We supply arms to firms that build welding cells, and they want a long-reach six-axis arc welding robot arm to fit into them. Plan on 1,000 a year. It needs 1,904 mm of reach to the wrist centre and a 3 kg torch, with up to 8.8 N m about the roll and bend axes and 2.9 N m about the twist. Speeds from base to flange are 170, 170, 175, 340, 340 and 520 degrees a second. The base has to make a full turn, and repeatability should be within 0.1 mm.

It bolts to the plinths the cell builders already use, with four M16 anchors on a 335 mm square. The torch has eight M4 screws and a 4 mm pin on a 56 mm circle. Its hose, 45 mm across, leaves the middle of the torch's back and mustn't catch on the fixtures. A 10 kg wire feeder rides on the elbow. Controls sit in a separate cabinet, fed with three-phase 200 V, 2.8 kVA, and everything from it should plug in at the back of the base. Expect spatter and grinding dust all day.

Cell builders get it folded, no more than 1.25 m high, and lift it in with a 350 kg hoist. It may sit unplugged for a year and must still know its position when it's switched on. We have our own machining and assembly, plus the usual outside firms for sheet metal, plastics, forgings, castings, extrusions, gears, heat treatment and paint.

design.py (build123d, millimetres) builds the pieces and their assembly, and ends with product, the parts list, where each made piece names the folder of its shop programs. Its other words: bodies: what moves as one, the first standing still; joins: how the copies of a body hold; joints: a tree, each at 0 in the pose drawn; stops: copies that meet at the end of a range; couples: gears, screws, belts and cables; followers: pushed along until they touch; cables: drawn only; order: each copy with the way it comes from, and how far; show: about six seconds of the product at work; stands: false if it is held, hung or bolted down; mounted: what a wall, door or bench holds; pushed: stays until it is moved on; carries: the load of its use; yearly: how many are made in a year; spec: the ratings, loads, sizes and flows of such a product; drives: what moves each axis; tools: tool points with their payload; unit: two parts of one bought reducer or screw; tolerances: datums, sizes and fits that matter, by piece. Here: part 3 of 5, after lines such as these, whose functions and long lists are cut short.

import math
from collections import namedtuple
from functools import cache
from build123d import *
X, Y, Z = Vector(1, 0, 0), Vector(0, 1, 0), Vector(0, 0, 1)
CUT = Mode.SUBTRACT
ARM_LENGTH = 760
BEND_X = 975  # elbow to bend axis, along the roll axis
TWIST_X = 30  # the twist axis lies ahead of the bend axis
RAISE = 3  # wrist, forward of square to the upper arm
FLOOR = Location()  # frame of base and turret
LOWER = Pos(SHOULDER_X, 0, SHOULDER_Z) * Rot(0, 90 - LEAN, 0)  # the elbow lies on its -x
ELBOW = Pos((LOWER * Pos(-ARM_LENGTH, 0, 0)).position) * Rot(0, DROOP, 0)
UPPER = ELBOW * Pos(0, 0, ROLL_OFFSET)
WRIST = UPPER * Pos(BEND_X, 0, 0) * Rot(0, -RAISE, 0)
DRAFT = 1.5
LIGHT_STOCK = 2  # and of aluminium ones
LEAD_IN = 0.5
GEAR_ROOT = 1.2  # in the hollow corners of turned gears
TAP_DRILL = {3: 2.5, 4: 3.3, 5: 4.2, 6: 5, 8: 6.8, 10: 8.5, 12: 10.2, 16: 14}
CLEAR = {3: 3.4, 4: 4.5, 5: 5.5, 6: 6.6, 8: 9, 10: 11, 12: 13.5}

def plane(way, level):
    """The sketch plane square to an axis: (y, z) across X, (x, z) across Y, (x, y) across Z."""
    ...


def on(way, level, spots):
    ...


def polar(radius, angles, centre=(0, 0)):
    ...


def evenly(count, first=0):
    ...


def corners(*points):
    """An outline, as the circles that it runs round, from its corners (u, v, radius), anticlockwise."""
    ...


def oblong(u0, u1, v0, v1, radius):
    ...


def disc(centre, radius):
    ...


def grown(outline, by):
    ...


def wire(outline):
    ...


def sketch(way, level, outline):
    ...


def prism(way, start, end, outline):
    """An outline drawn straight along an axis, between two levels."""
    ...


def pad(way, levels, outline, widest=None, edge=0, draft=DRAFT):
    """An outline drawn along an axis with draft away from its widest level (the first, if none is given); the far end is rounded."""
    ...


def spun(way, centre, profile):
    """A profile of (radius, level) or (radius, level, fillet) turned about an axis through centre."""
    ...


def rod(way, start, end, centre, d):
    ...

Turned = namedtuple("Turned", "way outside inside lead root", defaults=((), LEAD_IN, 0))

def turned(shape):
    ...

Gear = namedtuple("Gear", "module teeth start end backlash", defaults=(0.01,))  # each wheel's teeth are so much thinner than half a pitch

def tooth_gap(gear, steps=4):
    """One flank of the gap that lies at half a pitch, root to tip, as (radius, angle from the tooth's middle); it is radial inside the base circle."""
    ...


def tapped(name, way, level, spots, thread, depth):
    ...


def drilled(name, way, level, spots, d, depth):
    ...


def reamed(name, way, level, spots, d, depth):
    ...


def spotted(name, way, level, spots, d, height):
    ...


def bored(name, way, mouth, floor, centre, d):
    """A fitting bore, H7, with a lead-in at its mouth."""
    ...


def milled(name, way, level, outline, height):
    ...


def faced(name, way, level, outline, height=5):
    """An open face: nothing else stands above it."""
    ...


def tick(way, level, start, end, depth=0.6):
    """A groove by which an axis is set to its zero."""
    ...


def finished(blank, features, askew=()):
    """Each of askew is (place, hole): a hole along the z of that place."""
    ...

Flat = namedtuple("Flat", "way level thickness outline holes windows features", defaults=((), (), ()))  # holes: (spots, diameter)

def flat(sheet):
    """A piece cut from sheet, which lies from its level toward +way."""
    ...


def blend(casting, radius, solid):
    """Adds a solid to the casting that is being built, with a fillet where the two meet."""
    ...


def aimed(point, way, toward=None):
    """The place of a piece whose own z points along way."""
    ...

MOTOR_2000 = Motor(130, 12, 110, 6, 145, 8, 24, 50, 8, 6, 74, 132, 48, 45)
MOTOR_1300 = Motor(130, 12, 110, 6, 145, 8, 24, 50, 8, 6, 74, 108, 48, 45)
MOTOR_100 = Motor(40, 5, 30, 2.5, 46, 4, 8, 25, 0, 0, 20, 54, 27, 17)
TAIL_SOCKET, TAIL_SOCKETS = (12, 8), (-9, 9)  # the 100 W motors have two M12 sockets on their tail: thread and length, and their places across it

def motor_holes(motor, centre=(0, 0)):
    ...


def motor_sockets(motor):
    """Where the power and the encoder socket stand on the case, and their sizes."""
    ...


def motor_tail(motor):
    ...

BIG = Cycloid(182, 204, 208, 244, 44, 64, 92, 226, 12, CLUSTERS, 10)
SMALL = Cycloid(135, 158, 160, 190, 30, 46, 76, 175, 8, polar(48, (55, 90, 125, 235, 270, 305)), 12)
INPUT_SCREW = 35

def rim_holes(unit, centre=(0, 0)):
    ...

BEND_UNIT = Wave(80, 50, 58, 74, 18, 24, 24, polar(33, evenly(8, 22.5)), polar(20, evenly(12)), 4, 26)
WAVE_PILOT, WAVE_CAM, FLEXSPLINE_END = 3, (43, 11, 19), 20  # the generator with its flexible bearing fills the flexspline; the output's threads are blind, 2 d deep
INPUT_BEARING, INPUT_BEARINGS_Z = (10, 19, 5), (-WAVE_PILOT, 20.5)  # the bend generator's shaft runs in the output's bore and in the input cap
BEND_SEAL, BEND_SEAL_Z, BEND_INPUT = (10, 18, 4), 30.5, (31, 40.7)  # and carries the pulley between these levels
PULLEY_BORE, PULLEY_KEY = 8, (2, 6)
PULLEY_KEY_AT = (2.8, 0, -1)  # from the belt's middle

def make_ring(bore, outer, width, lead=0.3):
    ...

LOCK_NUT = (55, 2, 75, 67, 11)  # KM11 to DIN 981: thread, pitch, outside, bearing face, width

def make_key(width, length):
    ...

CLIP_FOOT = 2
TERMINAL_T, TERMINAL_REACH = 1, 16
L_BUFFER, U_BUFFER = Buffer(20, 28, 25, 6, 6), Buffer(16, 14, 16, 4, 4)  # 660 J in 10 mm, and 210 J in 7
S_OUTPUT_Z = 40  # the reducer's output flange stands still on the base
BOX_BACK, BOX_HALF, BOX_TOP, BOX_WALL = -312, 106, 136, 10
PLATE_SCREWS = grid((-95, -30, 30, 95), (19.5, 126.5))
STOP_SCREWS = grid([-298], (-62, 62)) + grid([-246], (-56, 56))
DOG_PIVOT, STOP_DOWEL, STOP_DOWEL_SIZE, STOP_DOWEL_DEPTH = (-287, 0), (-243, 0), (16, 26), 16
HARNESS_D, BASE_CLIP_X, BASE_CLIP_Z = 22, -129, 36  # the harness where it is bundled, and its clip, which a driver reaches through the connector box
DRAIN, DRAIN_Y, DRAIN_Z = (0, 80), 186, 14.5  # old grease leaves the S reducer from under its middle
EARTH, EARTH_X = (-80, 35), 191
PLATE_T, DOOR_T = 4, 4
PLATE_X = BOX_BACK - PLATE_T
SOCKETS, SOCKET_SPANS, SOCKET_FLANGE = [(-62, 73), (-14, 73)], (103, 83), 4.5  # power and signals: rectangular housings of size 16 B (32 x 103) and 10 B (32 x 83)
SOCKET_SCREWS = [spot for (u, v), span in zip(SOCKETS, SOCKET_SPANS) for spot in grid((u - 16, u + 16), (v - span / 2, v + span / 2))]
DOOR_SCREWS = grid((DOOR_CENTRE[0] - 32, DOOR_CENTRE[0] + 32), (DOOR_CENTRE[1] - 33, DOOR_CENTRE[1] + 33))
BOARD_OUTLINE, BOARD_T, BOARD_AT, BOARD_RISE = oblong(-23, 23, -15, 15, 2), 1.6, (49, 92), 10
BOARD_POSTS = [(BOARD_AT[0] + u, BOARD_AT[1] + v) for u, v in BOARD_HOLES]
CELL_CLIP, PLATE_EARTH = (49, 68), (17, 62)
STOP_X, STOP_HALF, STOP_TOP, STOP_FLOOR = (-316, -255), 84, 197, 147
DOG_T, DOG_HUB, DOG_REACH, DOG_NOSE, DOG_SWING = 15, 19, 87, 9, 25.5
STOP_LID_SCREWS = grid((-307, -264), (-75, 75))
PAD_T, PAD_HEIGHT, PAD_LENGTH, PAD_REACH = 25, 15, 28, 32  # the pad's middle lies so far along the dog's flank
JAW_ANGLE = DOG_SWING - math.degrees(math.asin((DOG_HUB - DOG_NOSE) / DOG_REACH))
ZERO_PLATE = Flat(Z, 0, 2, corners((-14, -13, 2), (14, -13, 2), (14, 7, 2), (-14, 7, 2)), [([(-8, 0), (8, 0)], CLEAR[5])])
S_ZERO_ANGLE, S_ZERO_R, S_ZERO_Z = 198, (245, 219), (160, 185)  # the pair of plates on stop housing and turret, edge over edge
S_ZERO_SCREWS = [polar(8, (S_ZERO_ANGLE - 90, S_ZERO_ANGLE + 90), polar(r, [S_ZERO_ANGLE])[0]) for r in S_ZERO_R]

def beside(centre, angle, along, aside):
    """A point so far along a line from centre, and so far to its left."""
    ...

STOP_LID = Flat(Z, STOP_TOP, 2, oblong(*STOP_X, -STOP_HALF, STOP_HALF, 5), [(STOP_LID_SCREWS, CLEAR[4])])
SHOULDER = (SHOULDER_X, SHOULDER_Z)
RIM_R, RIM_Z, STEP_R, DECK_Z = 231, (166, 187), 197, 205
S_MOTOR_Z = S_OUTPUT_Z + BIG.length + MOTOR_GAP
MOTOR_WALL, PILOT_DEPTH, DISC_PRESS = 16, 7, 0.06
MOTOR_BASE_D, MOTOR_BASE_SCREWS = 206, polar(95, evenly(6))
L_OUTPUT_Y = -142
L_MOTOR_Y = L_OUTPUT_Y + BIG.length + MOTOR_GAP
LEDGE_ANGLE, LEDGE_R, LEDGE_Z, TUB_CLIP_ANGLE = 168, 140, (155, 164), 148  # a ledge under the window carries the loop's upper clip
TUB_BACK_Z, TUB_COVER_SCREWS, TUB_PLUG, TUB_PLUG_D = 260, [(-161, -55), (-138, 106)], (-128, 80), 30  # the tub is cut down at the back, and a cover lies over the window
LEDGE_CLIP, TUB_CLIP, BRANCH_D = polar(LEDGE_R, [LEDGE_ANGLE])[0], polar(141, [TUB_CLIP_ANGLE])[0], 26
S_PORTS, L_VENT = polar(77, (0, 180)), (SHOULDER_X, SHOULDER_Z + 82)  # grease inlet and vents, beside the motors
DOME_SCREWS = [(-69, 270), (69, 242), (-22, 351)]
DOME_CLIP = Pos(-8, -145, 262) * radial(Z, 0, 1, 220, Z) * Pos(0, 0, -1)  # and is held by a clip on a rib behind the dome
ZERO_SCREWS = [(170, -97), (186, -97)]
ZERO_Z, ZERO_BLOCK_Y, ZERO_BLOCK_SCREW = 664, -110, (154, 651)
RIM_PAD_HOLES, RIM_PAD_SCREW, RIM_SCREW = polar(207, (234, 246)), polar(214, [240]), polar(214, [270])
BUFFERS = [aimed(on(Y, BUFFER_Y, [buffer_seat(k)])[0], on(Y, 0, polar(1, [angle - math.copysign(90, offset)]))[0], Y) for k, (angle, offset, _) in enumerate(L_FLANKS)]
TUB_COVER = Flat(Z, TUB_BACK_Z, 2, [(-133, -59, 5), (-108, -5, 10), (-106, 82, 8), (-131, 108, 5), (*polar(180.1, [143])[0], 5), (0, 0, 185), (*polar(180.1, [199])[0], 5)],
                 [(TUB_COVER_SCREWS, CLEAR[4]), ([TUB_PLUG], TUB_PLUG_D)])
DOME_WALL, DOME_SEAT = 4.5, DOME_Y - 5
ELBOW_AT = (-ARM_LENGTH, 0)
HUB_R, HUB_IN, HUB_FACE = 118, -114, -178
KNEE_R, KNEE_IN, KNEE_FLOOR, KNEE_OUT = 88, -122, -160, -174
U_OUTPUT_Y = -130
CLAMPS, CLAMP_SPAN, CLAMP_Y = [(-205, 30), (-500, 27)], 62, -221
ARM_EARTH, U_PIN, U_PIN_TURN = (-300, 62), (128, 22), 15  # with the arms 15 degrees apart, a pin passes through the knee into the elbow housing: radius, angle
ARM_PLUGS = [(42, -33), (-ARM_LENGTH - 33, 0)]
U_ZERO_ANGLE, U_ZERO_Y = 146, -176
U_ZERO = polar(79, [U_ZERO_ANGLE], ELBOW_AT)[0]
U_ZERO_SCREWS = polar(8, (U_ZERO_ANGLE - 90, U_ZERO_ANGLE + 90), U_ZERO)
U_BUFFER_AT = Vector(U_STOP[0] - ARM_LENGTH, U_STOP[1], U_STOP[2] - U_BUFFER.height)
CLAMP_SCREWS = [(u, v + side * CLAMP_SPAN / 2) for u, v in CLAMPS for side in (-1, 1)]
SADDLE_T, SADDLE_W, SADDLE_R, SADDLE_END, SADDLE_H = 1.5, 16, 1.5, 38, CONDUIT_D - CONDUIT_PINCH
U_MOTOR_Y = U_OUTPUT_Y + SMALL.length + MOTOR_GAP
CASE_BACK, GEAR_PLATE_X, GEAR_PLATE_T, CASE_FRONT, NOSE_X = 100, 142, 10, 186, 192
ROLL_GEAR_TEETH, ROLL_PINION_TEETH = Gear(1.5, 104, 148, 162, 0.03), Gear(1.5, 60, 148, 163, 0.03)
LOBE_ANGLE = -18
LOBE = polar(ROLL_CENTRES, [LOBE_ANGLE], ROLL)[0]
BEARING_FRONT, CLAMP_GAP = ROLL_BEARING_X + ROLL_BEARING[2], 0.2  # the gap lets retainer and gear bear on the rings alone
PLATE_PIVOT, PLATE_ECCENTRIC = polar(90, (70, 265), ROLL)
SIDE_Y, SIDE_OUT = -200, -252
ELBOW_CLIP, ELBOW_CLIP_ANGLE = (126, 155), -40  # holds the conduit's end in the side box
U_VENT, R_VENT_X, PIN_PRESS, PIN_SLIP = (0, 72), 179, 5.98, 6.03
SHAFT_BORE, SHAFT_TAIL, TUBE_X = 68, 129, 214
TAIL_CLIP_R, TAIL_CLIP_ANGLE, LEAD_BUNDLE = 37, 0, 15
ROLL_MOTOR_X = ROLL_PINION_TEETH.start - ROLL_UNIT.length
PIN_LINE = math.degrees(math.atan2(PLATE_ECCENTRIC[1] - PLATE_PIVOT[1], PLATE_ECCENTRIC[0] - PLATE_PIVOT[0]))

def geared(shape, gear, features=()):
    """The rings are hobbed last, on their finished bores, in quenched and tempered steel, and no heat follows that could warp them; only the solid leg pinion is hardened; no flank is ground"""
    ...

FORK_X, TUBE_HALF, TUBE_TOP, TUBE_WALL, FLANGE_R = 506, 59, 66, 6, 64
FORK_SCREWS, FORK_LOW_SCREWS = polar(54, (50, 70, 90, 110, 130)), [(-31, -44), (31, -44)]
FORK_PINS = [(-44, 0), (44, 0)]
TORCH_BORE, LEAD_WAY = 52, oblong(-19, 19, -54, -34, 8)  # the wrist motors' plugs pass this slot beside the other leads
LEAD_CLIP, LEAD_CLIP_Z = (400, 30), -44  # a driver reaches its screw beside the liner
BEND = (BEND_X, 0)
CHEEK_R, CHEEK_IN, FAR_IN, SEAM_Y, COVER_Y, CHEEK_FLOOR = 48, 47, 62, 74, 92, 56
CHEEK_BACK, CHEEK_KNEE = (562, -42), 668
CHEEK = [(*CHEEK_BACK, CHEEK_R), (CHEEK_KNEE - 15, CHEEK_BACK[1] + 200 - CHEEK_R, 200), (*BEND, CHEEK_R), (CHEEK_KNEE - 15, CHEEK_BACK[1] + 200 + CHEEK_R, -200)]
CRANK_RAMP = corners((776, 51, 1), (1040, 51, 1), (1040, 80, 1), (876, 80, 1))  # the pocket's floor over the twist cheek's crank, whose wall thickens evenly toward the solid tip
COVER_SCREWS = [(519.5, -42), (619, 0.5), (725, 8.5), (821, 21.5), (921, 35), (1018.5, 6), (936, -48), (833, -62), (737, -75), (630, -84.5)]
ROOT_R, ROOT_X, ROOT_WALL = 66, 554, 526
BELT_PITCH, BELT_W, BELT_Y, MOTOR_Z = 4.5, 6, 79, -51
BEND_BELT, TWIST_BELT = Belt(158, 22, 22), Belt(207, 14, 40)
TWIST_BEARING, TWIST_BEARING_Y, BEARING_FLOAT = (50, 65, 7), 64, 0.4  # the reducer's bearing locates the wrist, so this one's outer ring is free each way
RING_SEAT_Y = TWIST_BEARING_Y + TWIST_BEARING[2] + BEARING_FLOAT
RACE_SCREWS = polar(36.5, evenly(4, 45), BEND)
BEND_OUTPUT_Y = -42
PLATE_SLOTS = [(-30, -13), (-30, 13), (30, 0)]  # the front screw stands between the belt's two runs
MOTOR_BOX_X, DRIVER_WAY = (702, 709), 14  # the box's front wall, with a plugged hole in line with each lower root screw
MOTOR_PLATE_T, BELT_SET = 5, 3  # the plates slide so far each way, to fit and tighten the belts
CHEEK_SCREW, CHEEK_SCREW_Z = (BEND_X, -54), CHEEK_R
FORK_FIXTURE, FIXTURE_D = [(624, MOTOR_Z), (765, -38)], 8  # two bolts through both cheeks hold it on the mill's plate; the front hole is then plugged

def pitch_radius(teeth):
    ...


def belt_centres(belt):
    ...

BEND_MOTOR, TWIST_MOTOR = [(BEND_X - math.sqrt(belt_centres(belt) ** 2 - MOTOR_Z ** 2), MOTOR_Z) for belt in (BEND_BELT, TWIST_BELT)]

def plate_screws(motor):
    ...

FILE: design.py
def fork_rooms():
    """The motor box under the torch hose; each motor goes in by a window in one cheek, and is plugged in through a window in the other."""
    windows = [(-1, BEND_MOTOR), (1, TWIST_MOTOR)]
    return [prism(Y, -48, 48, corners((ROOT_WALL + 2, -62, 8), (544, -82, 14), (688, -82, 6), (MOTOR_BOX_X[0], -76, 6), (MOTOR_BOX_X[0], -29, 6), (ROOT_WALL + 2, -29, 6))), *[prism(Y, 0, side * 70, oblong(u - 24, u + 24, v - 22, v + 22, 4)) for side, (u, v) in windows],
            prism(Y, 0, -70, corners((ROOT_WALL + 2, -59, 8), (543, -74, 8), (612, -74, 8), (612, -29, 8), (ROOT_WALL + 2, -29, 8))), prism(Y, 0, 70, oblong(ROOT_WALL + 2, 536, -58, -30, 3.9)), prism(Y, 0, 70, oblong(630, 695, -74, -29, 8)), rod(X, 495, 570, (0, 0), TORCH_BORE), prism(X, 495, ROOT_WALL + 4, LEAD_WAY),
            *[rod(X, MOTOR_BOX_X[0] - 2, MOTOR_BOX_X[1] + 2, spot, DRIVER_WAY) for spot in FORK_LOW_SCREWS]]


def cheek_pocket(side, floor):
    pocket = pad(Y, [side * (SEAM_Y + 3), side * floor], grown(CHEEK, -6))
    return pocket.cut(*[pad(Y, [side * 40, side * 80], disc(spot, 6.5)) for spot in COVER_SCREWS])


@cache
def fork_casting():
    s = LIGHT_STOCK
    with BuildPart() as fork:
        for side in (-1, 1):
            add(pad(Y, [side * CHEEK_IN, side * (SEAM_Y + s)], grown(CHEEK, 1.5)))
            add(pad(Y, [side * (CHEEK_IN + 0.5), side * (CHEEK_IN + 9)], corners((FORK_X + 4, -20, 3), (790, -10, 3), (790, 17, 3), (ROOT_X, 46, 60), (FORK_X + 4, 46, 3)), edge=2.5))
        add(spun(X, (0, 0), [(0, FORK_X - s), (ROOT_R, FORK_X - s), (ROOT_R, ROOT_X + s, 3), (0, ROOT_X + s)]))
        add(prism(Y, -CHEEK_IN - 2, CHEEK_IN + 2, corners((FORK_X + 9, -60, 6), (540, -88, 30), (690, -88, 10), (MOTOR_BOX_X[1], -80, 8), (MOTOR_BOX_X[1], -24, 8), (FORK_X + 9, -24, 3))))
        blend(fork, 2.5, pad(Z, [58, 72], oblong(519, 535, -8, 8, 3), edge=1))
        add(prism(Z, -100, 70, corners((770, 40, 1), (1040, 40, 1), (1040, FAR_IN, 1), (862, FAR_IN, 30))), mode=CUT)
        add(cheek_pocket(-1, CHEEK_FLOOR + s) - pad(Y, [-40, -62], disc(BEND, 46)), mode=CUT)
        add(cheek_pocket(1, CHEEK_FLOOR + s) - prism(Z, -100, 70, CRANK_RAMP), mode=CUT)
        add(fork_rooms(), mode=CUT)
        add(rod(Y, -80, 80, BEND, 50), mode=CUT)
        add(spun(Y, BEND, [(41, FAR_IN - 1), (44.5, FAR_IN - 1), (44, FAR_IN + 1.5), (41.5, FAR_IN + 1.5)]), mode=CUT)
    return fork.part


BEND_BORE = bored("bend reducer", -Y, BEND_OUTPUT_Y - BEND_UNIT.rim_from, -CHEEK_IN + 1, BEND, BEND_UNIT.body)
FORK_FEATURES = [
    *[drilled("fixture holes", Y * side, side * (CHEEK_FLOOR + 3), FORK_FIXTURE, FIXTURE_D, 15) for side in (-1, 1)],
    faced("root", -X, FORK_X, disc((0, 0), 72)),
    drilled("root screws", -X, FORK_X, FORK_SCREWS, CLEAR[6], ROOT_X - FORK_X + 3),
    drilled("lower root screws", -X, FORK_X, FORK_LOW_SCREWS, CLEAR[6], ROOT_WALL - FORK_X + 4),
    reamed("root pins", -X, FORK_X, FORK_PINS, PIN_SLIP, 9),
    milled("seats of the root screws", Z, 27, oblong(ROOT_X, ROOT_X + 24, -47.4, 47.4, 5), 42),
    *[feature for side, motor in ((-1, BEND_MOTOR), (1, TWIST_MOTOR)) for feature in (
        faced("cover face", Y * side, side * SEAM_Y, oblong(505, 1035, -100, 60, 5)),
        tapped("cover", Y * side, side * SEAM_Y, COVER_SCREWS, 4, 9),
        milled("motor plate", Y * side, side * CHEEK_FLOOR, oblong(motor[0] - 43, motor[0] + 43, MOTOR_Z - 24, MOTOR_Z + 24, 7), SEAM_Y - CHEEK_FLOOR),
        tapped("motor plate", Y * side, side * CHEEK_FLOOR, plate_screws(motor), 4, 10),
        milled("seat of the lower root screw", Y * side, side * 24, oblong(ROOT_WALL, ROOT_WALL + 12, -56, -32, 5.5), SEAM_Y - 24))],
    spotted("bend reducer flange", -Y, BEND_OUTPUT_Y - BEND_UNIT.rim_from, [BEND], 76, 14),
    BEND_BORE,
    tapped("bend reducer", -Y, BEND_OUTPUT_Y - BEND_UNIT.rim_from, [(BEND_X + u, v) for u, v in BEND_UNIT.rim_spots], 4, 9),
    spotted("bearing ring", Y, RING_SEAT_Y, [BEND], 81, 3),
    bored("trunnion bearing", Y, RING_SEAT_Y, TWIST_BEARING_Y - BEARING_FLOAT, BEND, TWIST_BEARING[1]),
    spotted("bearing shoulder", Y, FAR_IN - 1, [BEND], 61, 4),
    tapped("bearing ring", Y, RING_SEAT_Y, RACE_SCREWS, 3, 5.5),
    drilled("front cover screws, through", Y, SEAM_Y, COVER_SCREWS[4:7], TAP_DRILL[4], SEAM_Y - FAR_IN + 1),  # the twist cheek's tip is too thin for blind threads
    spotted("seat of the cheek screw", Z, CHEEK_SCREW_Z, [CHEEK_SCREW], 10, 3),
    tapped("cheek screw", Z, CHEEK_SCREW_Z, [CHEEK_SCREW], 4, 7.5),
    tick(Z, CHEEK_R + 1, (BEND_X, FAR_IN), (BEND_X, SEAM_Y - 4), 1),
]


def make_fork():
    return finished(fork_casting(), FORK_FEATURES)


def make_blanking_plug(hole, wall):
    with BuildPart() as plug:
        add(turned(Turned(Z, [(hole + 1, -wall, 0), (hole + 5, 0, 2)])))
    return plug.part


COVER_WALL, COVER_SEAT = 4, SEAM_Y + 4


def outward(spot):
    """A point further out from the cover's middle line than this one."""
    u = min(max(spot[0], CHEEK_BACK[0]), BEND_X)
    v = CHEEK_BACK[1] * min(1, (BEND_X - u) / (BEND_X - CHEEK_KNEE))
    return (spot[0] + 0.3 * (spot[0] - u), spot[1] + 0.3 * (spot[1] - v))


@cache
def cheek_cover_casting(side):
    rim = side * (SEAM_Y - 1)
    with BuildPart() as cover:
        add(pad(Y, [rim, side * COVER_Y], CHEEK, edge=7, draft=3))
        room = pad(Y, [rim, side * (COVER_Y - COVER_WALL)], grown(CHEEK, -COVER_WALL), edge=3, draft=3)
        add(room.cut(*[pad(Y, [side * COVER_Y, rim - side], disc(spot, 12), draft=9) for spot in COVER_SCREWS]), mode=CUT)
        add([pad(Y, [side * (COVER_Y + 1), side * COVER_SEAT], [(*spot, 8.5), (*outward(spot), 14)], draft=12) for spot in COVER_SCREWS], mode=CUT)
    return cover.part


def cheek_cover_features(side):
    return [faced("joint face", -Y * side, side * SEAM_Y, oblong(505, 1035, -100, 60, 5)), drilled("screws", -Y * side, side * SEAM_Y, COVER_SCREWS, CLEAR[4], 5)]


def make_bend_belt_cover():
    return finished(cheek_cover_casting(-1), cheek_cover_features(-1))


def make_twist_belt_cover():
    return finished(cheek_cover_casting(1), cheek_cover_features(1))


# ---------------------------------------------------------------- belt drives
MOTOR_PLATE = Flat(Z, 0, MOTOR_PLATE_T, oblong(-40, 40, -22.5, 22.5, 6), [], [[(u - BELT_SET, v, CLEAR[4] / 2), (u + BELT_SET, v, CLEAR[4] / 2)] for u, v in PLATE_SLOTS],
                   [bored("motor pilot", -Z, 0, MOTOR_PLATE_T + 0.5, (0, 0), MOTOR_100.pilot), tapped("motor", -Z, 0, motor_holes(MOTOR_100), 4, MOTOR_PLATE_T + 2)])
BEARING_RING = Flat(Y, RING_SEAT_Y, 1.5, disc(BEND, 40), [(RACE_SCREWS, CLEAR[3]), ([BEND], 61)])
# Grooves and teeth are those of the S4.5M belt: its pitch line lies outside the pulley; each flank is an arc about the far edge of the tooth on that line
BELT_LAND, BELT_BACK, TOPPING = 0.381, 0.72, 0.1  # the cutter takes TOPPING off the blank's rim too
GROOVE_FLANK, GROOVE_BOTTOM, GROOVE_DEPTH, GROOVE_TIP = 2.98, 0.8, 2.39, 0.5  # radii, and the depth from the pitch line
PULLEY_FACE, PULLEY_HUB, PULLEY_NOSE, SET_SCREW_Z = (-3.5, 3.5), -15, 12, -9.5  # from the belt's middle, outward; PULLEY_NOSE is a diameter
STAKED_RIM, STAKING_STOCK = (13.4, 0.8), 1.1
PULLEY_FLANGE = Flat(Z, PULLEY_FACE[1], 1.5, disc((0, 0), 18), [], [], [reamed("bore", Z, PULLEY_FACE[1] + 1.5, [(0, 0)], PULLEY_NOSE, 3)])


def pulley_d(teeth):
    return round(2 * (pitch_radius(teeth) - BELT_LAND), 2)


def motor_pulley(teeth, staked=False):
    """As turned, or with its nose staked over the loose flange."""
    (low, high), top = PULLEY_FACE, PULLEY_FACE[1] + PULLEY_FLANGE.thickness
    nose = [(PULLEY_NOSE - 0.02, high, top), (STAKED_RIM[0], top, top + STAKED_RIM[1])] if staked else [(PULLEY_NOSE - 0.02, high, top + STAKING_STOCK)]
    return Turned(Z, [(16, PULLEY_HUB, low - 1.5), (pulley_d(teeth) + 5, low - 1.5, low), (pulley_d(teeth) + 2 * TOPPING, low, high), *nose], [(MOTOR_100.shaft, PULLEY_HUB, nose[-1][2])], 0.3)


SET_SCREW_HOLE = [tapped("set screw", X, 8, [(0, SET_SCREW_Z)], 3, 6)]
PULLEY_END = 4
PULLEY_WASHER = Flat(Z, PULLEY_END, 2, disc((0, 0), 7), [([(0, 0)], CLEAR[3])])
# The input cap closes the bend reducer under its own screws, and carries the wave generator's outer bearing and its seal
CAP_SEAT = BEND_UNIT.rim_to + 3
INPUT_CAP = Turned(Z, [(BEND_UNIT.output + 0.03, INPUT_BEARINGS_Z[1], BEND_UNIT.rim_to), (BEND_UNIT.rim, BEND_UNIT.rim_to, CAP_SEAT), (26, CAP_SEAT, BEND_SEAL_Z)],
                   [(INPUT_BEARING[1], INPUT_BEARINGS_Z[1], INPUT_BEARINGS_Z[1] + INPUT_BEARING[2]), (16.4, INPUT_BEARINGS_Z[1] + INPUT_BEARING[2], BEND_SEAL_Z - BEND_SEAL[2]), (BEND_SEAL[1], BEND_SEAL_Z - BEND_SEAL[2], BEND_SEAL_Z)], 0.3)
B_PORTS = polar(WAVE_CAM[0] / 2, evenly(2))  # grease inlet and vent over the wave generator's rim; their plugs come out past pulley and belt
INPUT_CAP_HOLES = [drilled("screws", Z, CAP_SEAT, BEND_UNIT.rim_spots, CLEAR[4], 4), tapped("grease inlet and vent", Z, CAP_SEAT, B_PORTS, 3, CAP_SEAT - INPUT_BEARINGS_Z[1] + 2)]


def driven_pulley(teeth):
    """It has no outer flange, so that the belt slides on sideways; the motor's pulley guides the belt."""
    return Turned(Z, [(11, -6, -5.4), (pulley_d(teeth) + 5, -5.4, PULLEY_FACE[0]), (pulley_d(teeth) + 2 * TOPPING, PULLEY_FACE[0], PULLEY_END)], [(PULLEY_BORE, -6, PULLEY_END)], 0.3)

def groove(teeth):
    """One pitch of a pulley's rim, anticlockwise about the groove on +x: its arcs, as (centre, radius, start, end); a negative radius is hollow."""
    rim, flank = pulley_d(teeth) / 2, Vector(pitch_radius(teeth), -GROOVE_FLANK / 2)
    bottom, reach, span = Vector(flank.X - GROOVE_DEPTH + GROOVE_BOTTOM, 0), rim - GROOVE_TIP, GROOVE_FLANK + GROOVE_TIP
    turn = math.atan2(flank.Y, flank.X) + math.acos((reach ** 2 + flank.length ** 2 - span ** 2) / (2 * reach * flank.length))
    tip, land = Vector(polar(reach, [math.degrees(turn)])[0]), Vector(polar(rim, [180 / teeth])[0])
    low, high = (flank + (toward - flank).normalized() * GROOVE_FLANK for toward in (bottom, tip))
    side = [(flank, -GROOVE_FLANK, low, high), (tip, GROOVE_TIP, high, tip * rim / reach), (Vector(), rim, tip * rim / reach, land)]
    across = lambda p: Vector(p.X, -p.Y)
    return [(across(centre), radius, across(end), across(start)) for centre, radius, start, end in side[::-1]] + [(bottom, -GROOVE_BOTTOM, across(low), low)] + side


def grooves(teeth, top=PULLEY_FACE[1]):
    """All that the cutter takes off a blank."""
    arcs = [Edge.make_three_point_arc(start, centre + (start + end - centre * 2).normalized() * abs(radius), end) for centre, radius, start, end in groove(teeth)]
    rim = Wire.combine([arc.rotate(Axis.Z, angle) for angle in evenly(teeth) for arc in arcs], 1e-5)[0]
    return Solid.extrude(plane(Z, PULLEY_FACE[0]) * Face(Wire.make_circle(pulley_d(teeth) / 2 + 1), [rim]), Z * (top - PULLEY_FACE[0]))


def pulley(teeth, staked=True):
    with BuildPart() as wheel:
        add(finished(turned(motor_pulley(teeth, staked)), SET_SCREW_HOLE))
        add(grooves(teeth), mode=CUT)
    return wheel.part


def make_bend_pulley():
    return pulley(BEND_BELT.motor)


def make_twist_motor_pulley():
    return pulley(TWIST_BELT.motor)


def keyed_pulley(teeth):
    with BuildPart() as wheel:
        add(turned(driven_pulley(teeth)))
        add(grooves(teeth, PULLEY_END), mode=CUT)
        with Locations((2.5, 0, -1)):
            Box(5, PULLEY_KEY[0], 10, mode=CUT)
    return wheel.part


def make_bend_input_pulley():
    return keyed_pulley(BEND_BELT.driven)


def make_twist_pulley():
    return keyed_pulley(TWIST_BELT.driven)


def make_input_cap():
    return finished(turned(INPUT_CAP), INPUT_CAP_HOLES)


def make_pulley_flange():
    return flat(PULLEY_FLANGE)


def make_pulley_washer():
    return flat(PULLEY_WASHER)


def make_motor_plate():
    return flat(MOTOR_PLATE)


def make_bearing_ring():
    return flat(BEARING_RING)


def belt_point(belt, s, out):
    """The point s along the pitch line, anticlockwise from the back of the motor's pulley at the origin, and out beyond it."""
    r0, r1, span = pitch_radius(belt.motor), pitch_radius(belt.driven), belt_centres(belt)
    slant, length = math.asin((r1 - r0) / span), belt.teeth * BELT_PITCH
    s, wrap, run = (s + length / 2) % length - length / 2, math.pi / 2 - slant, span * math.cos(slant)
    along = min(max(abs(s) - r0 * wrap, 0), run)
    turn = min(abs(s) / r0, wrap) + max(abs(s) - r0 * wrap - run, 0) / r1
    radius = r0 + (r1 - r0) * along / run + out
    return Vector(span * along / run - radius * math.cos(turn), -math.copysign(radius * math.sin(turn), s))


def make_belt(belt, phase):
    flank = [(1.44, -BELT_LAND), (1.2, -1.25), (0.6, -2.05)]  # its arcs are drawn as two flats
    tooth = [(-u, out) for u, out in flank] + flank[::-1]
    back = wire([(0, 0, pitch_radius(belt.motor) + BELT_BACK), (belt_centres(belt), 0, pitch_radius(belt.driven) + BELT_BACK)])
    inside = Wire.make_polygon([belt_point(belt, phase + k * BELT_PITCH + u, out) for k in range(belt.teeth) for u, out in tooth])
    with BuildPart() as loop:
        extrude(Pos(0, 0, -BELT_W / 2) * Face(back, [inside]), BELT_W, dir=Z)
    return loop.part


# ================================================================ wrist, about the bend axis
TWIST = (TWIST_X, 0)
FLANGE_TEETH, LEG_TEETH = Gear(1, 89, -168, -158, 0.02), Gear(1, 17, -169, -157, 0.02)
LEG = (0, math.sqrt(((FLANGE_TEETH.teeth + LEG_TEETH.teeth) / 2) ** 2 - TWIST_X ** 2))
HEAD_R, HEAD_TOP, HEAD_BOTTOM, LEG_TOP, LEG_IN, LEG_OUT, THIN_IN = 56, -134, -180, 42, 26, 60, -28
HEAD_SCREWS = polar(51.5, (20, 75, 175, 235, 305), TWIST)
HEAD_VENT, HEAD_VENT_Z = (TWIST_X + 42, 0), HEAD_TOP + 6
LEG_VENT = Pos(-19, LEG_IN, -132) * Rot(0, 0, -DRAFT) * aimed((0, LEG[1] - LEG_IN - 3, 0), -X)  # on the thick leg's back, into the shaft's way
CAP_SCREWS = [(-20, LEG[1]), (20, LEG[1])]
TRUNNION_SCREWS = polar(17, (15, -15, 165, 195))
WRIST_SCREWS, WRIST_SCREW_Y = [spot for spot in BEND_UNIT.spots if abs(spot[1]) < 11], THIN_IN - 1.5  # six of the reducer's threads; the driver passes the thick leg, where the trunnion then covers its ways
# The output housing swings about a dowel; a jack screw sets the flange gear into its pinion until the play is gone, and the screws lock it
HOUSING_PIVOT, HOUSING_PIN, HOUSING_PLAY, JACK_Z = polar(51.5, [47], TWIST)[0], (4, 16), 0.4, -176.5
TOP_BEARING, LOW_BEARING, FLANGE_BEARING = (8, 16, 5), (12, 24, 6), (60, 78, 10)
TOP_BEARING_Z, LOW_BEARING_Z, FLANGE_BEARING_Z = -22, -154, -194
PRESS = 0.015  # of a bearing's ring in its seat
TOP_SEAL, LOW_SEAL, TOP_SEAL_Z = (52, 68, 8), (70, 82, 6), -138
GEAR_ROOM, TRUNNION_PILOT, FLANGE_Z, HOUSING_BOTTOM = 94, 22, -208, -204


def wrist_rooms():
    return [spun(Z, TWIST, [(0, HEAD_BOTTOM - 10), (45, HEAD_BOTTOM - 10), (45, -157), (36, -157), (36, -149), (31.5, -149), (31.5, TOP_SEAL_Z - 3), (27.5, TOP_SEAL_Z - 3), (27.5, HEAD_TOP + 2), (0, HEAD_TOP + 2)])]


@cache
def wrist_casting():
    s = LIGHT_STOCK
    with BuildPart() as body:
        add(spun(Z, TWIST, [(0, HEAD_BOTTOM - s), (HEAD_R + 0.5, HEAD_BOTTOM - s), (HEAD_R - 0.5, HEAD_TOP - 14, 6), (HEAD_R - 12, HEAD_TOP, 6), (0, HEAD_TOP)]))
        add(pad(Y, [THIN_IN, BEND_OUTPUT_Y + 1], [(0, 0, 32), (10, HEAD_TOP - 16, 8), (50, HEAD_TOP - 16, 8)], edge=3))
        add(pad(Y, [THIN_IN - 2, BEND_OUTPUT_Y - s], disc((0, 0), 27)))
        add(pad(Y, [LEG_IN, LEG_OUT], corners((-19, HEAD_BOTTOM - s, 4), (24, HEAD_BOTTOM - s, 4), (34, -135, 10), (20, -60, 40), (27, -25, 30), (27, LEG_TOP + s, 4), (-27, LEG_TOP + s, 4), (-27, -25, 30), (-19, -50, 30)), edge=3))
        add(pad(Y, [LEG_OUT - 5, LEG_OUT + s], disc((0, 0), 25)))
        add(pad(Z, [HEAD_BOTTOM - s, HEAD_TOP - 6], disc(LEG, 18), edge=5))
        blend(body, 4, pad(Z, [HEAD_TOP - 12, HEAD_VENT_Z], disc(HEAD_VENT, 7), edge=1))
        add(wrist_rooms(), mode=CUT)
    return body.part


WRIST_FEATURES = [
    faced("head", -Z, HEAD_BOTTOM, oblong(-40, 100, -70, 75, 5)),
    bored("gear room", -Z, HEAD_BOTTOM, -154, TWIST, GEAR_ROOM),
    spotted("room of the lock nut", -Z, TOP_SEAL_Z - TOP_SEAL[2], [TWIST], LOCK_NUT[2] + 2, 9),
    bored("upper seal", -Z, TOP_SEAL_Z - TOP_SEAL[2], TOP_SEAL_Z, TWIST, TOP_SEAL[1]),
    spotted("pinion room", -Z, LOW_BEARING_Z, [LEG], 25.5, 26),
    bored("lower bearing", -Z, LOW_BEARING_Z, LOW_BEARING_Z + LOW_BEARING[2], LEG, LOW_BEARING[1] - PRESS),
    drilled("shaft way, from below", -Z, LOW_BEARING_Z + LOW_BEARING[2], [LEG], 18, 60),
    tapped("output housing", -Z, HEAD_BOTTOM, HEAD_SCREWS, 4, 11),
    reamed("output housing's pivot", -Z, HEAD_BOTTOM, [HOUSING_PIVOT], HOUSING_PIN[0] - 0.02, HOUSING_PIN[1] / 2),
    tapped("jack screw", X, TWIST_X + HEAD_R + 0.5, [(0, JACK_Z)], 4, 11.5),
    faced("cap", Z, LEG_TOP, oblong(-35, 35, 20, 70, 5)),
    spotted("bevel room", Z, TOP_BEARING_Z + TOP_BEARING[2], [LEG], 27, LEG_TOP - TOP_BEARING_Z - TOP_BEARING[2]),
    bored("upper bearing", Z, TOP_BEARING_Z + TOP_BEARING[2], TOP_BEARING_Z, LEG, TOP_BEARING[1] - PRESS),
    drilled("shaft way, from above", Z, TOP_BEARING_Z, [LEG], 13, 70),
    tapped("cap", Z, LEG_TOP, CAP_SCREWS, 4, 9),
    tapped("grease vent", Z, HEAD_VENT_Z, [HEAD_VENT], 6, 8),
    drilled("way of the vent", Z, HEAD_VENT_Z, [HEAD_VENT], TAP_DRILL[6], 28),
    spotted("reducer face", -Y, BEND_OUTPUT_Y, [(0, 0)], 60, 3),
    bored("reducer pilot", -Y, BEND_OUTPUT_Y, BEND_OUTPUT_Y + WAVE_PILOT + 0.2, (0, 0), BEND_UNIT.pilot),
    spotted("room of the input shaft", -Y, BEND_OUTPUT_Y + WAVE_PILOT + 1.5, [(0, 0)], 16, 2),
    drilled("bend reducer", -Y, BEND_OUTPUT_Y, WRIST_SCREWS, CLEAR[4], 15),
    milled("seats of the reducer screws", Z, -16, oblong(-42, 42, WRIST_SCREW_Y, WRIST_SCREW_Y + 19, 9), 52),
    drilled("ways of the driver", Y, LEG_OUT, WRIST_SCREWS, CLEAR[4], LEG_OUT - LEG_IN + 1),
    spotted("trunnion face", Y, LEG_OUT, [(0, 0)], 56, 3),
    bored("trunnion pilot", Y, LEG_OUT, LEG_OUT - 12, (0, 0), TRUNNION_PILOT),
    tapped("trunnion", Y, LEG_OUT, TRUNNION_SCREWS, 4, 9),
]
WRIST_ASKEW = [(LEG_VENT, tapped("leg vent", Z, 0, [(0, 0)], 4, 12))]


def make_wrist_body():
    return finished(wrist_casting(), WRIST_FEATURES, WRIST_ASKEW)


WRIST_CAP = Flat(Z, LEG_TOP, 4, oblong(-26, 26, LEG_IN + 0.5, LEG_OUT - 0.5, 8), [(CAP_SCREWS, CLEAR[4])])
WRIST_TICK = ((0, LEG_OUT - 0.5), (0, LEG_OUT - 12))
BEVEL_BEARINGS_Y = (58, 68)
TRUNNION = Turned(Y, [(TRUNNION_PILOT - 0.02, 57.5, LEG_OUT), (53, LEG_OUT, TWIST_BEARING_Y), (TWIST_BEARING[0] + PRESS, TWIST_BEARING_Y, 73)], [(TOP_BEARING[1] - PRESS, 57.5, 63), (14, 63, 68), (TOP_BEARING[1] - PRESS, 68, 73)], 0.3)
TRUNNION_SEAT, END_WASHER = 68.5, (3.2, 9, 0.8)
TRUNNION_FEATURES = [*[milled("screw heads", Y, TRUNNION_SEAT, [(*spot, 4) for spot in TRUNNION_SCREWS[k:k + 2]], 4.5) for k in (0, 2)], drilled("screws", Y, TRUNNION_SEAT, TRUNNION_SCREWS, CLEAR[4], 10)]
BEVEL_SPACER = Turned(Y, [(10.5, 63, 68)], [(8.1, 63, 68)], 0.2)
BEVEL_SHIM = 0.3  # a shim behind each bevel gear is chosen to take the play out of their mesh
WHEEL_SEAT, WHEEL_FLAT, LEG_FLOAT = (-17, -7.5), 2.4, 0.3  # the upper bearing locates the shaft, which floats in the lower
LEG_SHAFT = Turned(Z, [(LEG_TEETH.teeth + 2, LEG_TEETH.start, LEG_TEETH.end), (14.4, LEG_TEETH.end, LOW_BEARING_Z - LEG_FLOAT), (LOW_BEARING[0] - 0.01, LOW_BEARING_Z - LEG_FLOAT, -144), (10, -144, TOP_BEARING_Z), (TOP_BEARING[0] - 0.01, TOP_BEARING_Z, WHEEL_SEAT[0] - 0.3), (5.99, WHEEL_SEAT[0] - 0.3, WHEEL_SEAT[1])], lead=0.3)
LEG_SHAFT_FEATURES = [tapped("end screw", Z, WHEEL_SEAT[1], [(0, 0)], 3, 7), milled("flat", X, WHEEL_FLAT, oblong(-9, 9, WHEEL_SEAT[0], 0, 3), 2)]
HOUSING = corners((TWIST_X + 57, -40, 18), (TWIST_X + 57, 57, 38), (-14, 63, 16), (TWIST_X - 57, 30, 25), (TWIST_X - 57, -22, 20), (-1, -56, 6), (TWIST_X + 40, -56, 18))
BEARINGS_TOP = FLANGE_BEARING_Z + 2 * FLANGE_BEARING[2]  # a ring clamps the pair's outer rings, and a lock nut its inner rings with the gear
HOUSING_TOP, SPIGOT_D = BEARINGS_TOP - CLAMP_GAP, GEAR_ROOM - HOUSING_PLAY
HOUSING_PLUG, HOUSING_SIDE, GREASE_RISER = (8, -192), -56, (8, -38)
CLAMP_RING_SCREWS = polar(43, evenly(6, 30), TWIST)
CLAMP_RING = Flat(Z, BEARINGS_TOP, 3, disc(TWIST, 46.5), [([TWIST], 72)], [], [drilled("screws", Z, BEARINGS_TOP + 3, CLAMP_RING_SCREWS, CLEAR[3], 4), drilled("grease way", Z, BEARINGS_TOP + 3, [GREASE_RISER], 3, 4)])
HOUSING_FEATURES = [
    bored("bearings", Z, HOUSING_TOP, FLANGE_BEARING_Z, TWIST, FLANGE_BEARING[1]),
    spotted("shoulder", Z, HOUSING_BOTTOM - 1, [TWIST], 73, 12),
    tapped("clamp ring", Z, HOUSING_TOP, CLAMP_RING_SCREWS, 3, 7),
    reamed("pivot", Z, HEAD_BOTTOM, [HOUSING_PIVOT], HOUSING_PIN[0] + 0.02, HOUSING_PIN[1] / 2 + 1),
    tick(-Z, HOUSING_BOTTOM, (TWIST_X + 43, 0), (TWIST_X + 52, 0)),
    bored("lower seal", -Z, HOUSING_BOTTOM, HOUSING_BOTTOM + 6.2, TWIST, LOW_SEAL[1]),
    spotted("screw heads", -Z, HOUSING_BOTTOM + 8, HEAD_SCREWS, 8, 8),
    drilled("screws", -Z, HOUSING_BOTTOM + 8, HEAD_SCREWS, CLEAR[4], 18),
    tapped("grease port", -Y, HOUSING_SIDE, [HOUSING_PLUG], 6, 8),
    drilled("grease way", -Y, HOUSING_SIDE, [HOUSING_PLUG], TAP_DRILL[6], 20),
    drilled("grease way to the gears", Z, HOUSING_TOP, [GREASE_RISER], 3, 17),
]
FLANGE_KEY, FLANGE_KEY_Z, KEY_FLOOR = (4, 12), -166, 27.5
TOOL_SCREWS, TOOL_PIN = polar(28, evenly(8, 22.5)), polar(28, [0])
FLANGE_RELIEF, FLANGE_THREAD_END = (TOP_SEAL[0], FLANGE_TEETH.end - 0.5, 3.15), FLANGE_TEETH.end + LOCK_NUT[4]
TOOL_FLANGE = Turned(Z, [(LOW_SEAL[0] - 0.03, FLANGE_Z, -197.5), (65, -197.5, FLANGE_BEARING_Z), (FLANGE_BEARING[0] - 0.01, FLANGE_BEARING_Z, FLANGE_RELIEF[1]), (LOCK_NUT[0], FLANGE_RELIEF[1], FLANGE_THREAD_END),
                         (TOP_SEAL[0] - 0.03, FLANGE_THREAD_END, TOP_SEAL_Z + 1)], [(46, FLANGE_Z, TOP_SEAL_Z + 1)], 0.3)
TOOL_FLANGE_FEATURES = [
    tapped("torch", -Z, FLANGE_Z, TOOL_SCREWS, 4, 7),
    reamed("torch pin", -Z, FLANGE_Z, TOOL_PIN, 4, 6),
    tick(-Z, FLANGE_Z, (32.5, 0), (36, 0)),
    milled("keyway", X, KEY_FLOOR, [(0, FLANGE_KEY_Z - 4, 2), (0, FLANGE_KEY_Z + 4, 2)], 3),
]
FLANGE_GEAR = Turned(Z, [(66, BEARINGS_TOP, FLANGE_TEETH.start), (FLANGE_TEETH.teeth + 2, FLANGE_TEETH.start, FLANGE_TEETH.end)], [(FLANGE_BEARING[0] + 0.01, BEARINGS_TOP, FLANGE_TEETH.end)], 0.3, GEAR_ROOT)
FLANGE_KEYWAY = 31.8


def make_wrist_cap():
    return flat(WRIST_CAP)


def make_trunnion():
    return finished(turned(TRUNNION), TRUNNION_FEATURES)


def make_bevel_spacer():
    return finished(turned(BEVEL_SPACER), [])


def make_leg_shaft():
    return geared(LEG_SHAFT, LEG_TEETH, LEG_SHAFT_FEATURES)


def make_output_housing():
    with BuildPart() as housing:
        extrude(sketch(Z, HOUSING_BOTTOM, HOUSING), HEAD_BOTTOM - HOUSING_BOTTOM, dir=Z)
        add(spun(Z, TWIST, [(0, HEAD_BOTTOM), (SPIGOT_D / 2, HEAD_BOTTOM), (SPIGOT_D / 2, HOUSING_TOP - LEAD_IN), (SPIGOT_D / 2 - LEAD_IN, HOUSING_TOP), (0, HOUSING_TOP)]))
    return finished(housing.part, HOUSING_FEATURES)


def make_clamp_ring():
    return flat(CLAMP_RING)


def make_tool_flange():
    d, level, width = FLANGE_RELIEF
    with BuildPart() as flange:
        add(turned(TOOL_FLANGE))
        with Locations((0, 0, level)):
            add(make_ring(d, d + 10, width, 0), mode=CUT)
    return finished(flange.part, TOOL_FLANGE_FEATURES)


def make_flange_gear():
    with BuildPart() as gear:
        add(geared(FLANGE_GEAR, FLANGE_TEETH))
        with Locations((FLANGE_KEYWAY / 2, 0, FLANGE_KEY_Z)):
            Box(FLANGE_KEYWAY, FLANGE_KEY[0], 20, mode=CUT)
    return gear.part


# A matched pair of hardened bevel gears, bought from a gear cutter; each has the cones' apex on its origin and lies toward -z
BEVEL_MODULE, BEVEL_TEETH, BEVEL_FACE = 0.8, (15, 30), 4


def bevel_teeth(teeth, mate):
    """Straight teeth, with the outline of the spur gear on the back cone, which shrink toward the apex."""
    cone, radius, depth = math.atan2(teeth, mate), BEVEL_MODULE * teeth / 2, BEVEL_MODULE * mate / 2
    virtual, inner = Gear(BEVEL_MODULE, teeth / math.cos(cone), 0, 0), 1 - BEVEL_FACE / math.hypot(radius, depth)
    flank = [(r - radius / math.cos(cone), a / math.cos(cone)) for r, a in tooth_gap(virtual, 4)]
    flank = [(flank[0][0] - 0.3, flank[0][1])] + flank
    back = Vector(math.sin(cone), 0, -math.cos(cone))
    points = [Vector((radius + h * math.cos(cone)) * math.cos(a), (radius + h * math.cos(cone)) * math.sin(a), h * math.sin(cone) - depth) for h, a in flank + [(h, -a) for h, a in flank[::-1]]]
    points = [p * (math.hypot(radius, depth) / p.dot(back)) for p in points]
    tooth = Solid.make_loft([Wire.make_polygon([p * f for p in points]) for f in (1, inner)], ruled=True)
    root = (radius + flank[1][0] * math.cos(cone), flank[1][0] * math.sin(cone) - depth)
    return [tooth.rotate(Axis.Z, a) for a in evenly(teeth)], [(root[0] * f, root[1] * f) for f in (inner - 0.01, 1.01)]


def make_bevel_pinion():
    teeth, (small, large) = bevel_teeth(*BEVEL_TEETH)
    collar, end = LEG[1] - BEVEL_BEARINGS_Y[0] + BEVEL_SHIM, LEG[1] - BELT_Y - 3.7
    with BuildPart() as pinion:
        add(spun(Z, (0, 0), [(0, small[1]), small, large, (large[0], collar), (3.995, collar), (3.995, end), (1.5, end), (1.5, end + 8), (0, end + 8)]))
        add(teeth)
        add(aimed((PULLEY_KEY_AT[0], 0, LEG[1] - BELT_Y - PULLEY_KEY_AT[2]), X, Z) * make_key(*PULLEY_KEY), mode=CUT)
    return pinion.part


def make_bevel_wheel():
    teeth, (small, large) = bevel_teeth(*BEVEL_TEETH[::-1])
    with BuildPart() as wheel:
        add(spun(Z, (0, 0), [(0, WHEEL_SEAT[1] + 0.5), (6.5, WHEEL_SEAT[1] + 0.5), (7, small[1]), small, large, (large[0], -9.5), (5.2, -9.5), (5.2, WHEEL_SEAT[0] + BEVEL_SHIM), (0, WHEEL_SEAT[0] + BEVEL_SHIM)]))
        add(teeth)
        add(rod(Z, -20, 0, (0, 0), 6.02) - prism(Z, -20, 0, oblong(WHEEL_FLAT + 0.02, 9, -9, 9, 1)), mode=CUT)
    return wheel.part


# ================================================================ where things stand
def spot(way, level, centre):
    return on(way, level, [centre])[0]


def clocked(centre, y, way, angle):
    """The place of a wheel on a cross axis, its own x turned to this angle."""
    return aimed(spot(Y, y, centre), way, Vector(math.cos(math.radians(angle)), 0, math.sin(math.radians(angle))))


def meshing(angle, teeth, mate):
    """How far a wheel is turned to mesh with one that has a tooth at 0, when it lies at this angle from it."""
    return (angle + 180 - (0.5 - angle * teeth / 360) * 360 / mate) % (360 / mate)


S_UNIT = Pos(0, 0, S_OUTPUT_Z)
S_MOTOR = aimed((0, 0, S_MOTOR_Z), -Z, Y)
L_UNIT, L_OUTPUT = aimed(spot(Y, L_OUTPUT_Y, SHOULDER), Y), LOWER * aimed((0, L_OUTPUT_Y, 0), Y)
L_MOTOR = aimed(spot(Y, L_MOTOR_Y, SHOULDER), -Y, -X)
U_UNIT, U_OUTPUT = ELBOW * aimed((0, U_OUTPUT_Y, 0), Y), LOWER * aimed(spot(Y, U_OUTPUT_Y, ELBOW_AT), Y)
U_MOTOR = ELBOW * aimed((0, U_MOTOR_Y, 0), -Y, -X)
PINION = ELBOW * Pos(0, *LOBE) * Rot(meshing(LOBE_ANGLE, ROLL_GEAR_TEETH.teeth, ROLL_PINION_TEETH.teeth), 0, 0)
R_UNIT, R_OUTPUT = ELBOW * aimed(spot(X, ROLL_PINION_TEETH.start, LOBE), -X), PINION * aimed((ROLL_PINION_TEETH.start, 0, 0), -X)
R_MOTOR = ELBOW * aimed(spot(X, ROLL_MOTOR_X, LOBE), X)
B_UNIT, B_OUTPUT = UPPER * aimed(spot(Y, BEND_OUTPUT_Y, BEND), -Y), WRIST * aimed((0, BEND_OUTPUT_Y, 0), -Y)
B_MOTOR, T_MOTOR = UPPER * aimed(spot(Y, -CHEEK_FLOOR, BEND_MOTOR), -Y), UPPER * aimed(spot(Y, CHEEK_FLOOR, TWIST_MOTOR), Y)
B_SLOPE, T_SLOPE = [math.degrees(math.atan2(-MOTOR_Z, BEND_X - motor[0])) for motor in (BEND_MOTOR, TWIST_MOTOR)]
LEG_TURN = meshing(math.degrees(math.atan2(LEG[1], -TWIST_X)), FLANGE_TEETH.teeth, LEG_TEETH.teeth)
BEVEL_TURN = -90 + 360 / BEVEL_TEETH[0] * ((90 - LEG_TURN) * BEVEL_TEETH[1] / 360 % 1 + 0.5)
T_PHASE = (TWIST_BELT.teeth * BELT_PITCH / 2 + pitch_radius(TWIST_BELT.driven) * math.radians(BEVEL_TURN + RAISE - T_SLOPE)) % BELT_PITCH
T_MOTOR_TURN = T_SLOPE + math.degrees(T_PHASE / pitch_radius(TWIST_BELT.motor))
B_PULLEYS = [UPPER * clocked(centre, -BELT_Y, -Y, B_SLOPE + 180) for centre in (BEND_MOTOR, BEND)]
T_MOTOR_PULLEY, T_PULLEY = UPPER * clocked(TWIST_MOTOR, BELT_Y, Y, T_MOTOR_TURN), WRIST * clocked((0, 0), BELT_Y, Y, BEVEL_TURN)
LEG_AXIS = WRIST * Pos(*LEG, 0) * Rot(0, 0, LEG_TURN)
FLANGE = WRIST * Pos(TWIST_X, 0, 0)
BIG_MOTORS = [(S_MOTOR, MOTOR_1300), (L_MOTOR, MOTOR_2000), (U_MOTOR, MOTOR_1300)]
POWER_PLUGS, SIGNAL_PLUGS = [[place * aimed(motor_sockets(motor)[k][0], X) for place, motor in BIG_MOTORS] for k in (0, 1)]
ZERO_PLATES = [Pos(178, ZERO_SCREWS[0][1], ZERO_Z), LOWER * clocked(U_ZERO, U_ZERO_Y, -Y, U_ZERO_ANGLE + 90),
               *[Rot(0, 0, S_ZERO_ANGLE) * Pos(r, 0, z) * Rot(0, 0, turn) for r, z, turn in zip(S_ZERO_R, S_ZERO_Z, (-90, 90))]]
STOP_PADS = [Pos(*beside(DOG_PIVOT, side * JAW_ANGLE, PAD_REACH, side * (DOG_HUB + PAD_T / 2)), STOP_FLOOR + PAD_HEIGHT / 2) * Rot(0, 0, side * JAW_ANGLE) for side in (1, -1)]
ELBOW_BUFFER = LOWER * aimed(U_BUFFER_AT, Z, Y)
LOOP_CLIPS = [aimed((BASE_CLIP_X, 0, BASE_CLIP_Z), -X, Z), Pos(*LEDGE_CLIP, LEDGE_Z[1]) * Rot(0, 0, LEDGE_ANGLE)]
BRANCH_CLIP = Pos(*TUB_CLIP, DECK_Z) * Rot(0, 0, TUB_CLIP_ANGLE + 180)
SIDE_CLIP = clocked(ELBOW_CLIP, SIDE_Y, -Y, ELBOW_CLIP_ANGLE)
TAIL_CLIP = Rot(TAIL_CLIP_ANGLE, 0, 0) * aimed((SHAFT_TAIL, TAIL_CLIP_R, 0), -X)
BELLY_CLIP = aimed((*LEAD_CLIP, LEAD_CLIP_Z), Z, -Y)
ARM_TERMINAL = aimed(spot(Y, CLAMP_Y, ARM_EARTH), -Y)
CELL = aimed(spot(X, PLATE_X, CELL_CLIP), X, -Z)
WRIST_PLUGS = [[aimed((motor[0], side * (motor_tail(MOTOR_100) + CHEEK_FLOOR), MOTOR_Z + v), -Y * side, X * side) for side, motor in ((-1, BEND_MOTOR), (1, TWIST_MOTOR))]
               for v in TAIL_SOCKETS]  # power of B and T, encoder of B and T; their leads leave toward the bay between the motors
BOX_PLUGS = [aimed((150, -172, z), Vector(-0.35, 0.94, 0).normalized(), Z) for z in (231, 246, 180, 200)]  # in the side box: R power and encoder, U power and encoder
ECCENTRIC_PLACE = ELBOW * Pos(GEAR_PLATE_X, *PLATE_ECCENTRIC) * Rot(PIN_LINE, 0, 0) * aimed((0, 0, 0), -X)
KEYED_PULLEYS = [T_PULLEY, B_PULLEYS[1]]

Screws = namedtuple("Screws", "d length body frame way level spots button", defaults=(False,))
SCREWS = {
    "Connector plate screw": Screws(6, 12, "base", FLOOR, -X, PLATE_X, PLATE_SCREWS),
    "Socket screw": Screws(4, 8, "base", FLOOR, -X, PLATE_X - SOCKET_FLANGE, SOCKET_SCREWS),
    "Battery door screw": Screws(4, 8, "base", FLOOR, -X, PLATE_X - DOOR_T, DOOR_SCREWS),
    "Board post screw": Screws(3, 8, "base", FLOOR, -X, PLATE_X - DOOR_T, BOARD_POSTS),
    "Board screw": Screws(3, 6, "base", FLOOR, X, PLATE_X + BOARD_RISE + BOARD_T, BOARD_POSTS),
    "Battery clip screw": Screws(4, 6, "base", FLOOR, X, PLATE_X + CLIP_FOOT, [CELL_CLIP]),
    "Plate earth screw": Screws(4, 6, "base", FLOOR, X, BOX_BACK + TERMINAL_T, [PLATE_EARTH]),
    "Base clip screw": Screws(6, 12, "base", LOOP_CLIPS[0], Z, CLIP_FOOT, [(0, 0)]),
    "S drain plug": Screws(12, 12, "base", FLOOR, Y, DRAIN_Y, [(DRAIN[0], DRAIN_Z)]),
    "Earth screw": Screws(8, 12, "base", FLOOR, X, EARTH_X, [EARTH]),
    "Stop housing screw": Screws(8, 25, "base", FLOOR, Z, STOP_FLOOR - 3, STOP_SCREWS),
    "Stop lid screw": Screws(4, 8, "base", FLOOR, Z, STOP_TOP + STOP_LID.thickness, STOP_LID_SCREWS),
    "Base zero screw": Screws(5, 10, "base", FLOOR, Z, S_ZERO_Z[0] + ZERO_PLATE.thickness, S_ZERO_SCREWS[0]),
    "S output screw": Screws(10, 45, "base", FLOOR, -Z, 16, BIG.spots),
    "S reducer screw": Screws(12, 40, "turret", FLOOR, -Z, S_OUTPUT_Z + BIG.rim_from, rim_holes(BIG)),
    "Motor base screw": Screws(6, 20, "turret", FLOOR, -Z, S_MOTOR_Z - MOTOR_WALL + 7, MOTOR_BASE_SCREWS),
    "S motor screw": Screws(8, 25, "turret", S_MOTOR, -Z, -MOTOR_1300.flange, motor_holes(MOTOR_1300)),

    "S input screw": Screws(6, INPUT_SCREW, "S rotor", S_MOTOR, Z, MOTOR_1300.reach + INPUT_SCREW - 12, [(0, 0)]),
    "S grease plug": Screws(6, 12, "turret", FLOOR, Z, S_MOTOR_Z, S_PORTS),
    "Turret clip screw": Screws(6, 12, "turret", FLOOR, Z, DECK_Z + CLIP_FOOT, [TUB_CLIP]),
    "Loop clip screw": Screws(6, 10, "turret", LOOP_CLIPS[1], Z, CLIP_FOOT, [(0, 0)]),
    "Dome clip screw": Screws(6, 12, "turret", DOME_CLIP, Z, CLIP_FOOT, [(0, 0)]),
    "S zero screw": Screws(5, 10, "turret", FLOOR, Z, S_ZERO_Z[1] + ZERO_PLATE.thickness, S_ZERO_SCREWS[1]),
    "Rim pad screw": Screws(6, 10, "turret", FLOOR, Z, RIM_Z[1] + 4, RIM_PAD_SCREW),
    "Rim screw": Screws(8, 12, "turret", FLOOR, Z, RIM_Z[1], RIM_SCREW, True),
    "Tub cover screw": Screws(4, 8, "turret", FLOOR, Z, TUB_BACK_Z + TUB_COVER.thickness, TUB_COVER_SCREWS, True),
    "Back buffer screw": Screws(6, 16, "turret", BUFFERS[0], Z, L_BUFFER.floor, [(0, 0)]),
    "Front buffer screw": Screws(6, 16, "turret", BUFFERS[1], Z, L_BUFFER.floor, [(0, 0)]),
    "Dome screw": Screws(6, 16, "turret", FLOOR, -Y, DOME_SEAT, DOME_SCREWS),
    "L zero screw": Screws(5, 10, "turret", FLOOR, Z, ZERO_Z + ZERO_PLATE.thickness, ZERO_SCREWS),
    "Zero block screw": Screws(4, 8, "turret", FLOOR, -Y, ZERO_BLOCK_Y, [ZERO_BLOCK_SCREW], True),
    "L reducer screw": Screws(12, 40, "turret", FLOOR, -Y, L_OUTPUT_Y + BIG.rim_from, rim_holes(BIG, SHOULDER)),
    "L motor screw": Screws(8, 25, "turret", L_MOTOR, -Z, -MOTOR_2000.flange, motor_holes(MOTOR_2000)),
    "L input screw": Screws(6, INPUT_SCREW, "L rotor", L_MOTOR, Z, MOTOR_2000.reach + INPUT_SCREW - 12, [(0, 0)]),
    "L grease vent": Screws(6, 12, "turret", FLOOR, Y, L_MOTOR_Y, [L_VENT]),
    "L output screw": Screws(10, 55, "lower arm", LOWER, -Y, HUB_FACE + 1, BIG.spots),
    "U output screw": Screws(12, 50, "lower arm", LOWER, -Y, KNEE_FLOOR, [(u - ARM_LENGTH, v) for u, v in SMALL.spots]),
    "L grease plug": Screws(6, 8, "lower arm", LOWER, -Y, HUB_FACE + 1, ARM_PLUGS[:1]),
    "U grease plug": Screws(6, 8, "lower arm", LOWER, -Y, KNEE_FLOOR, ARM_PLUGS[1:]),
    "U zero screw": Screws(5, 10, "lower arm", LOWER, -Y, U_ZERO_Y - ZERO_PLATE.thickness, U_ZERO_SCREWS),
    "Conduit clamp screw": Screws(5, 10, "lower arm", LOWER, -Y, CLAMP_Y - SADDLE_T, CLAMP_SCREWS),
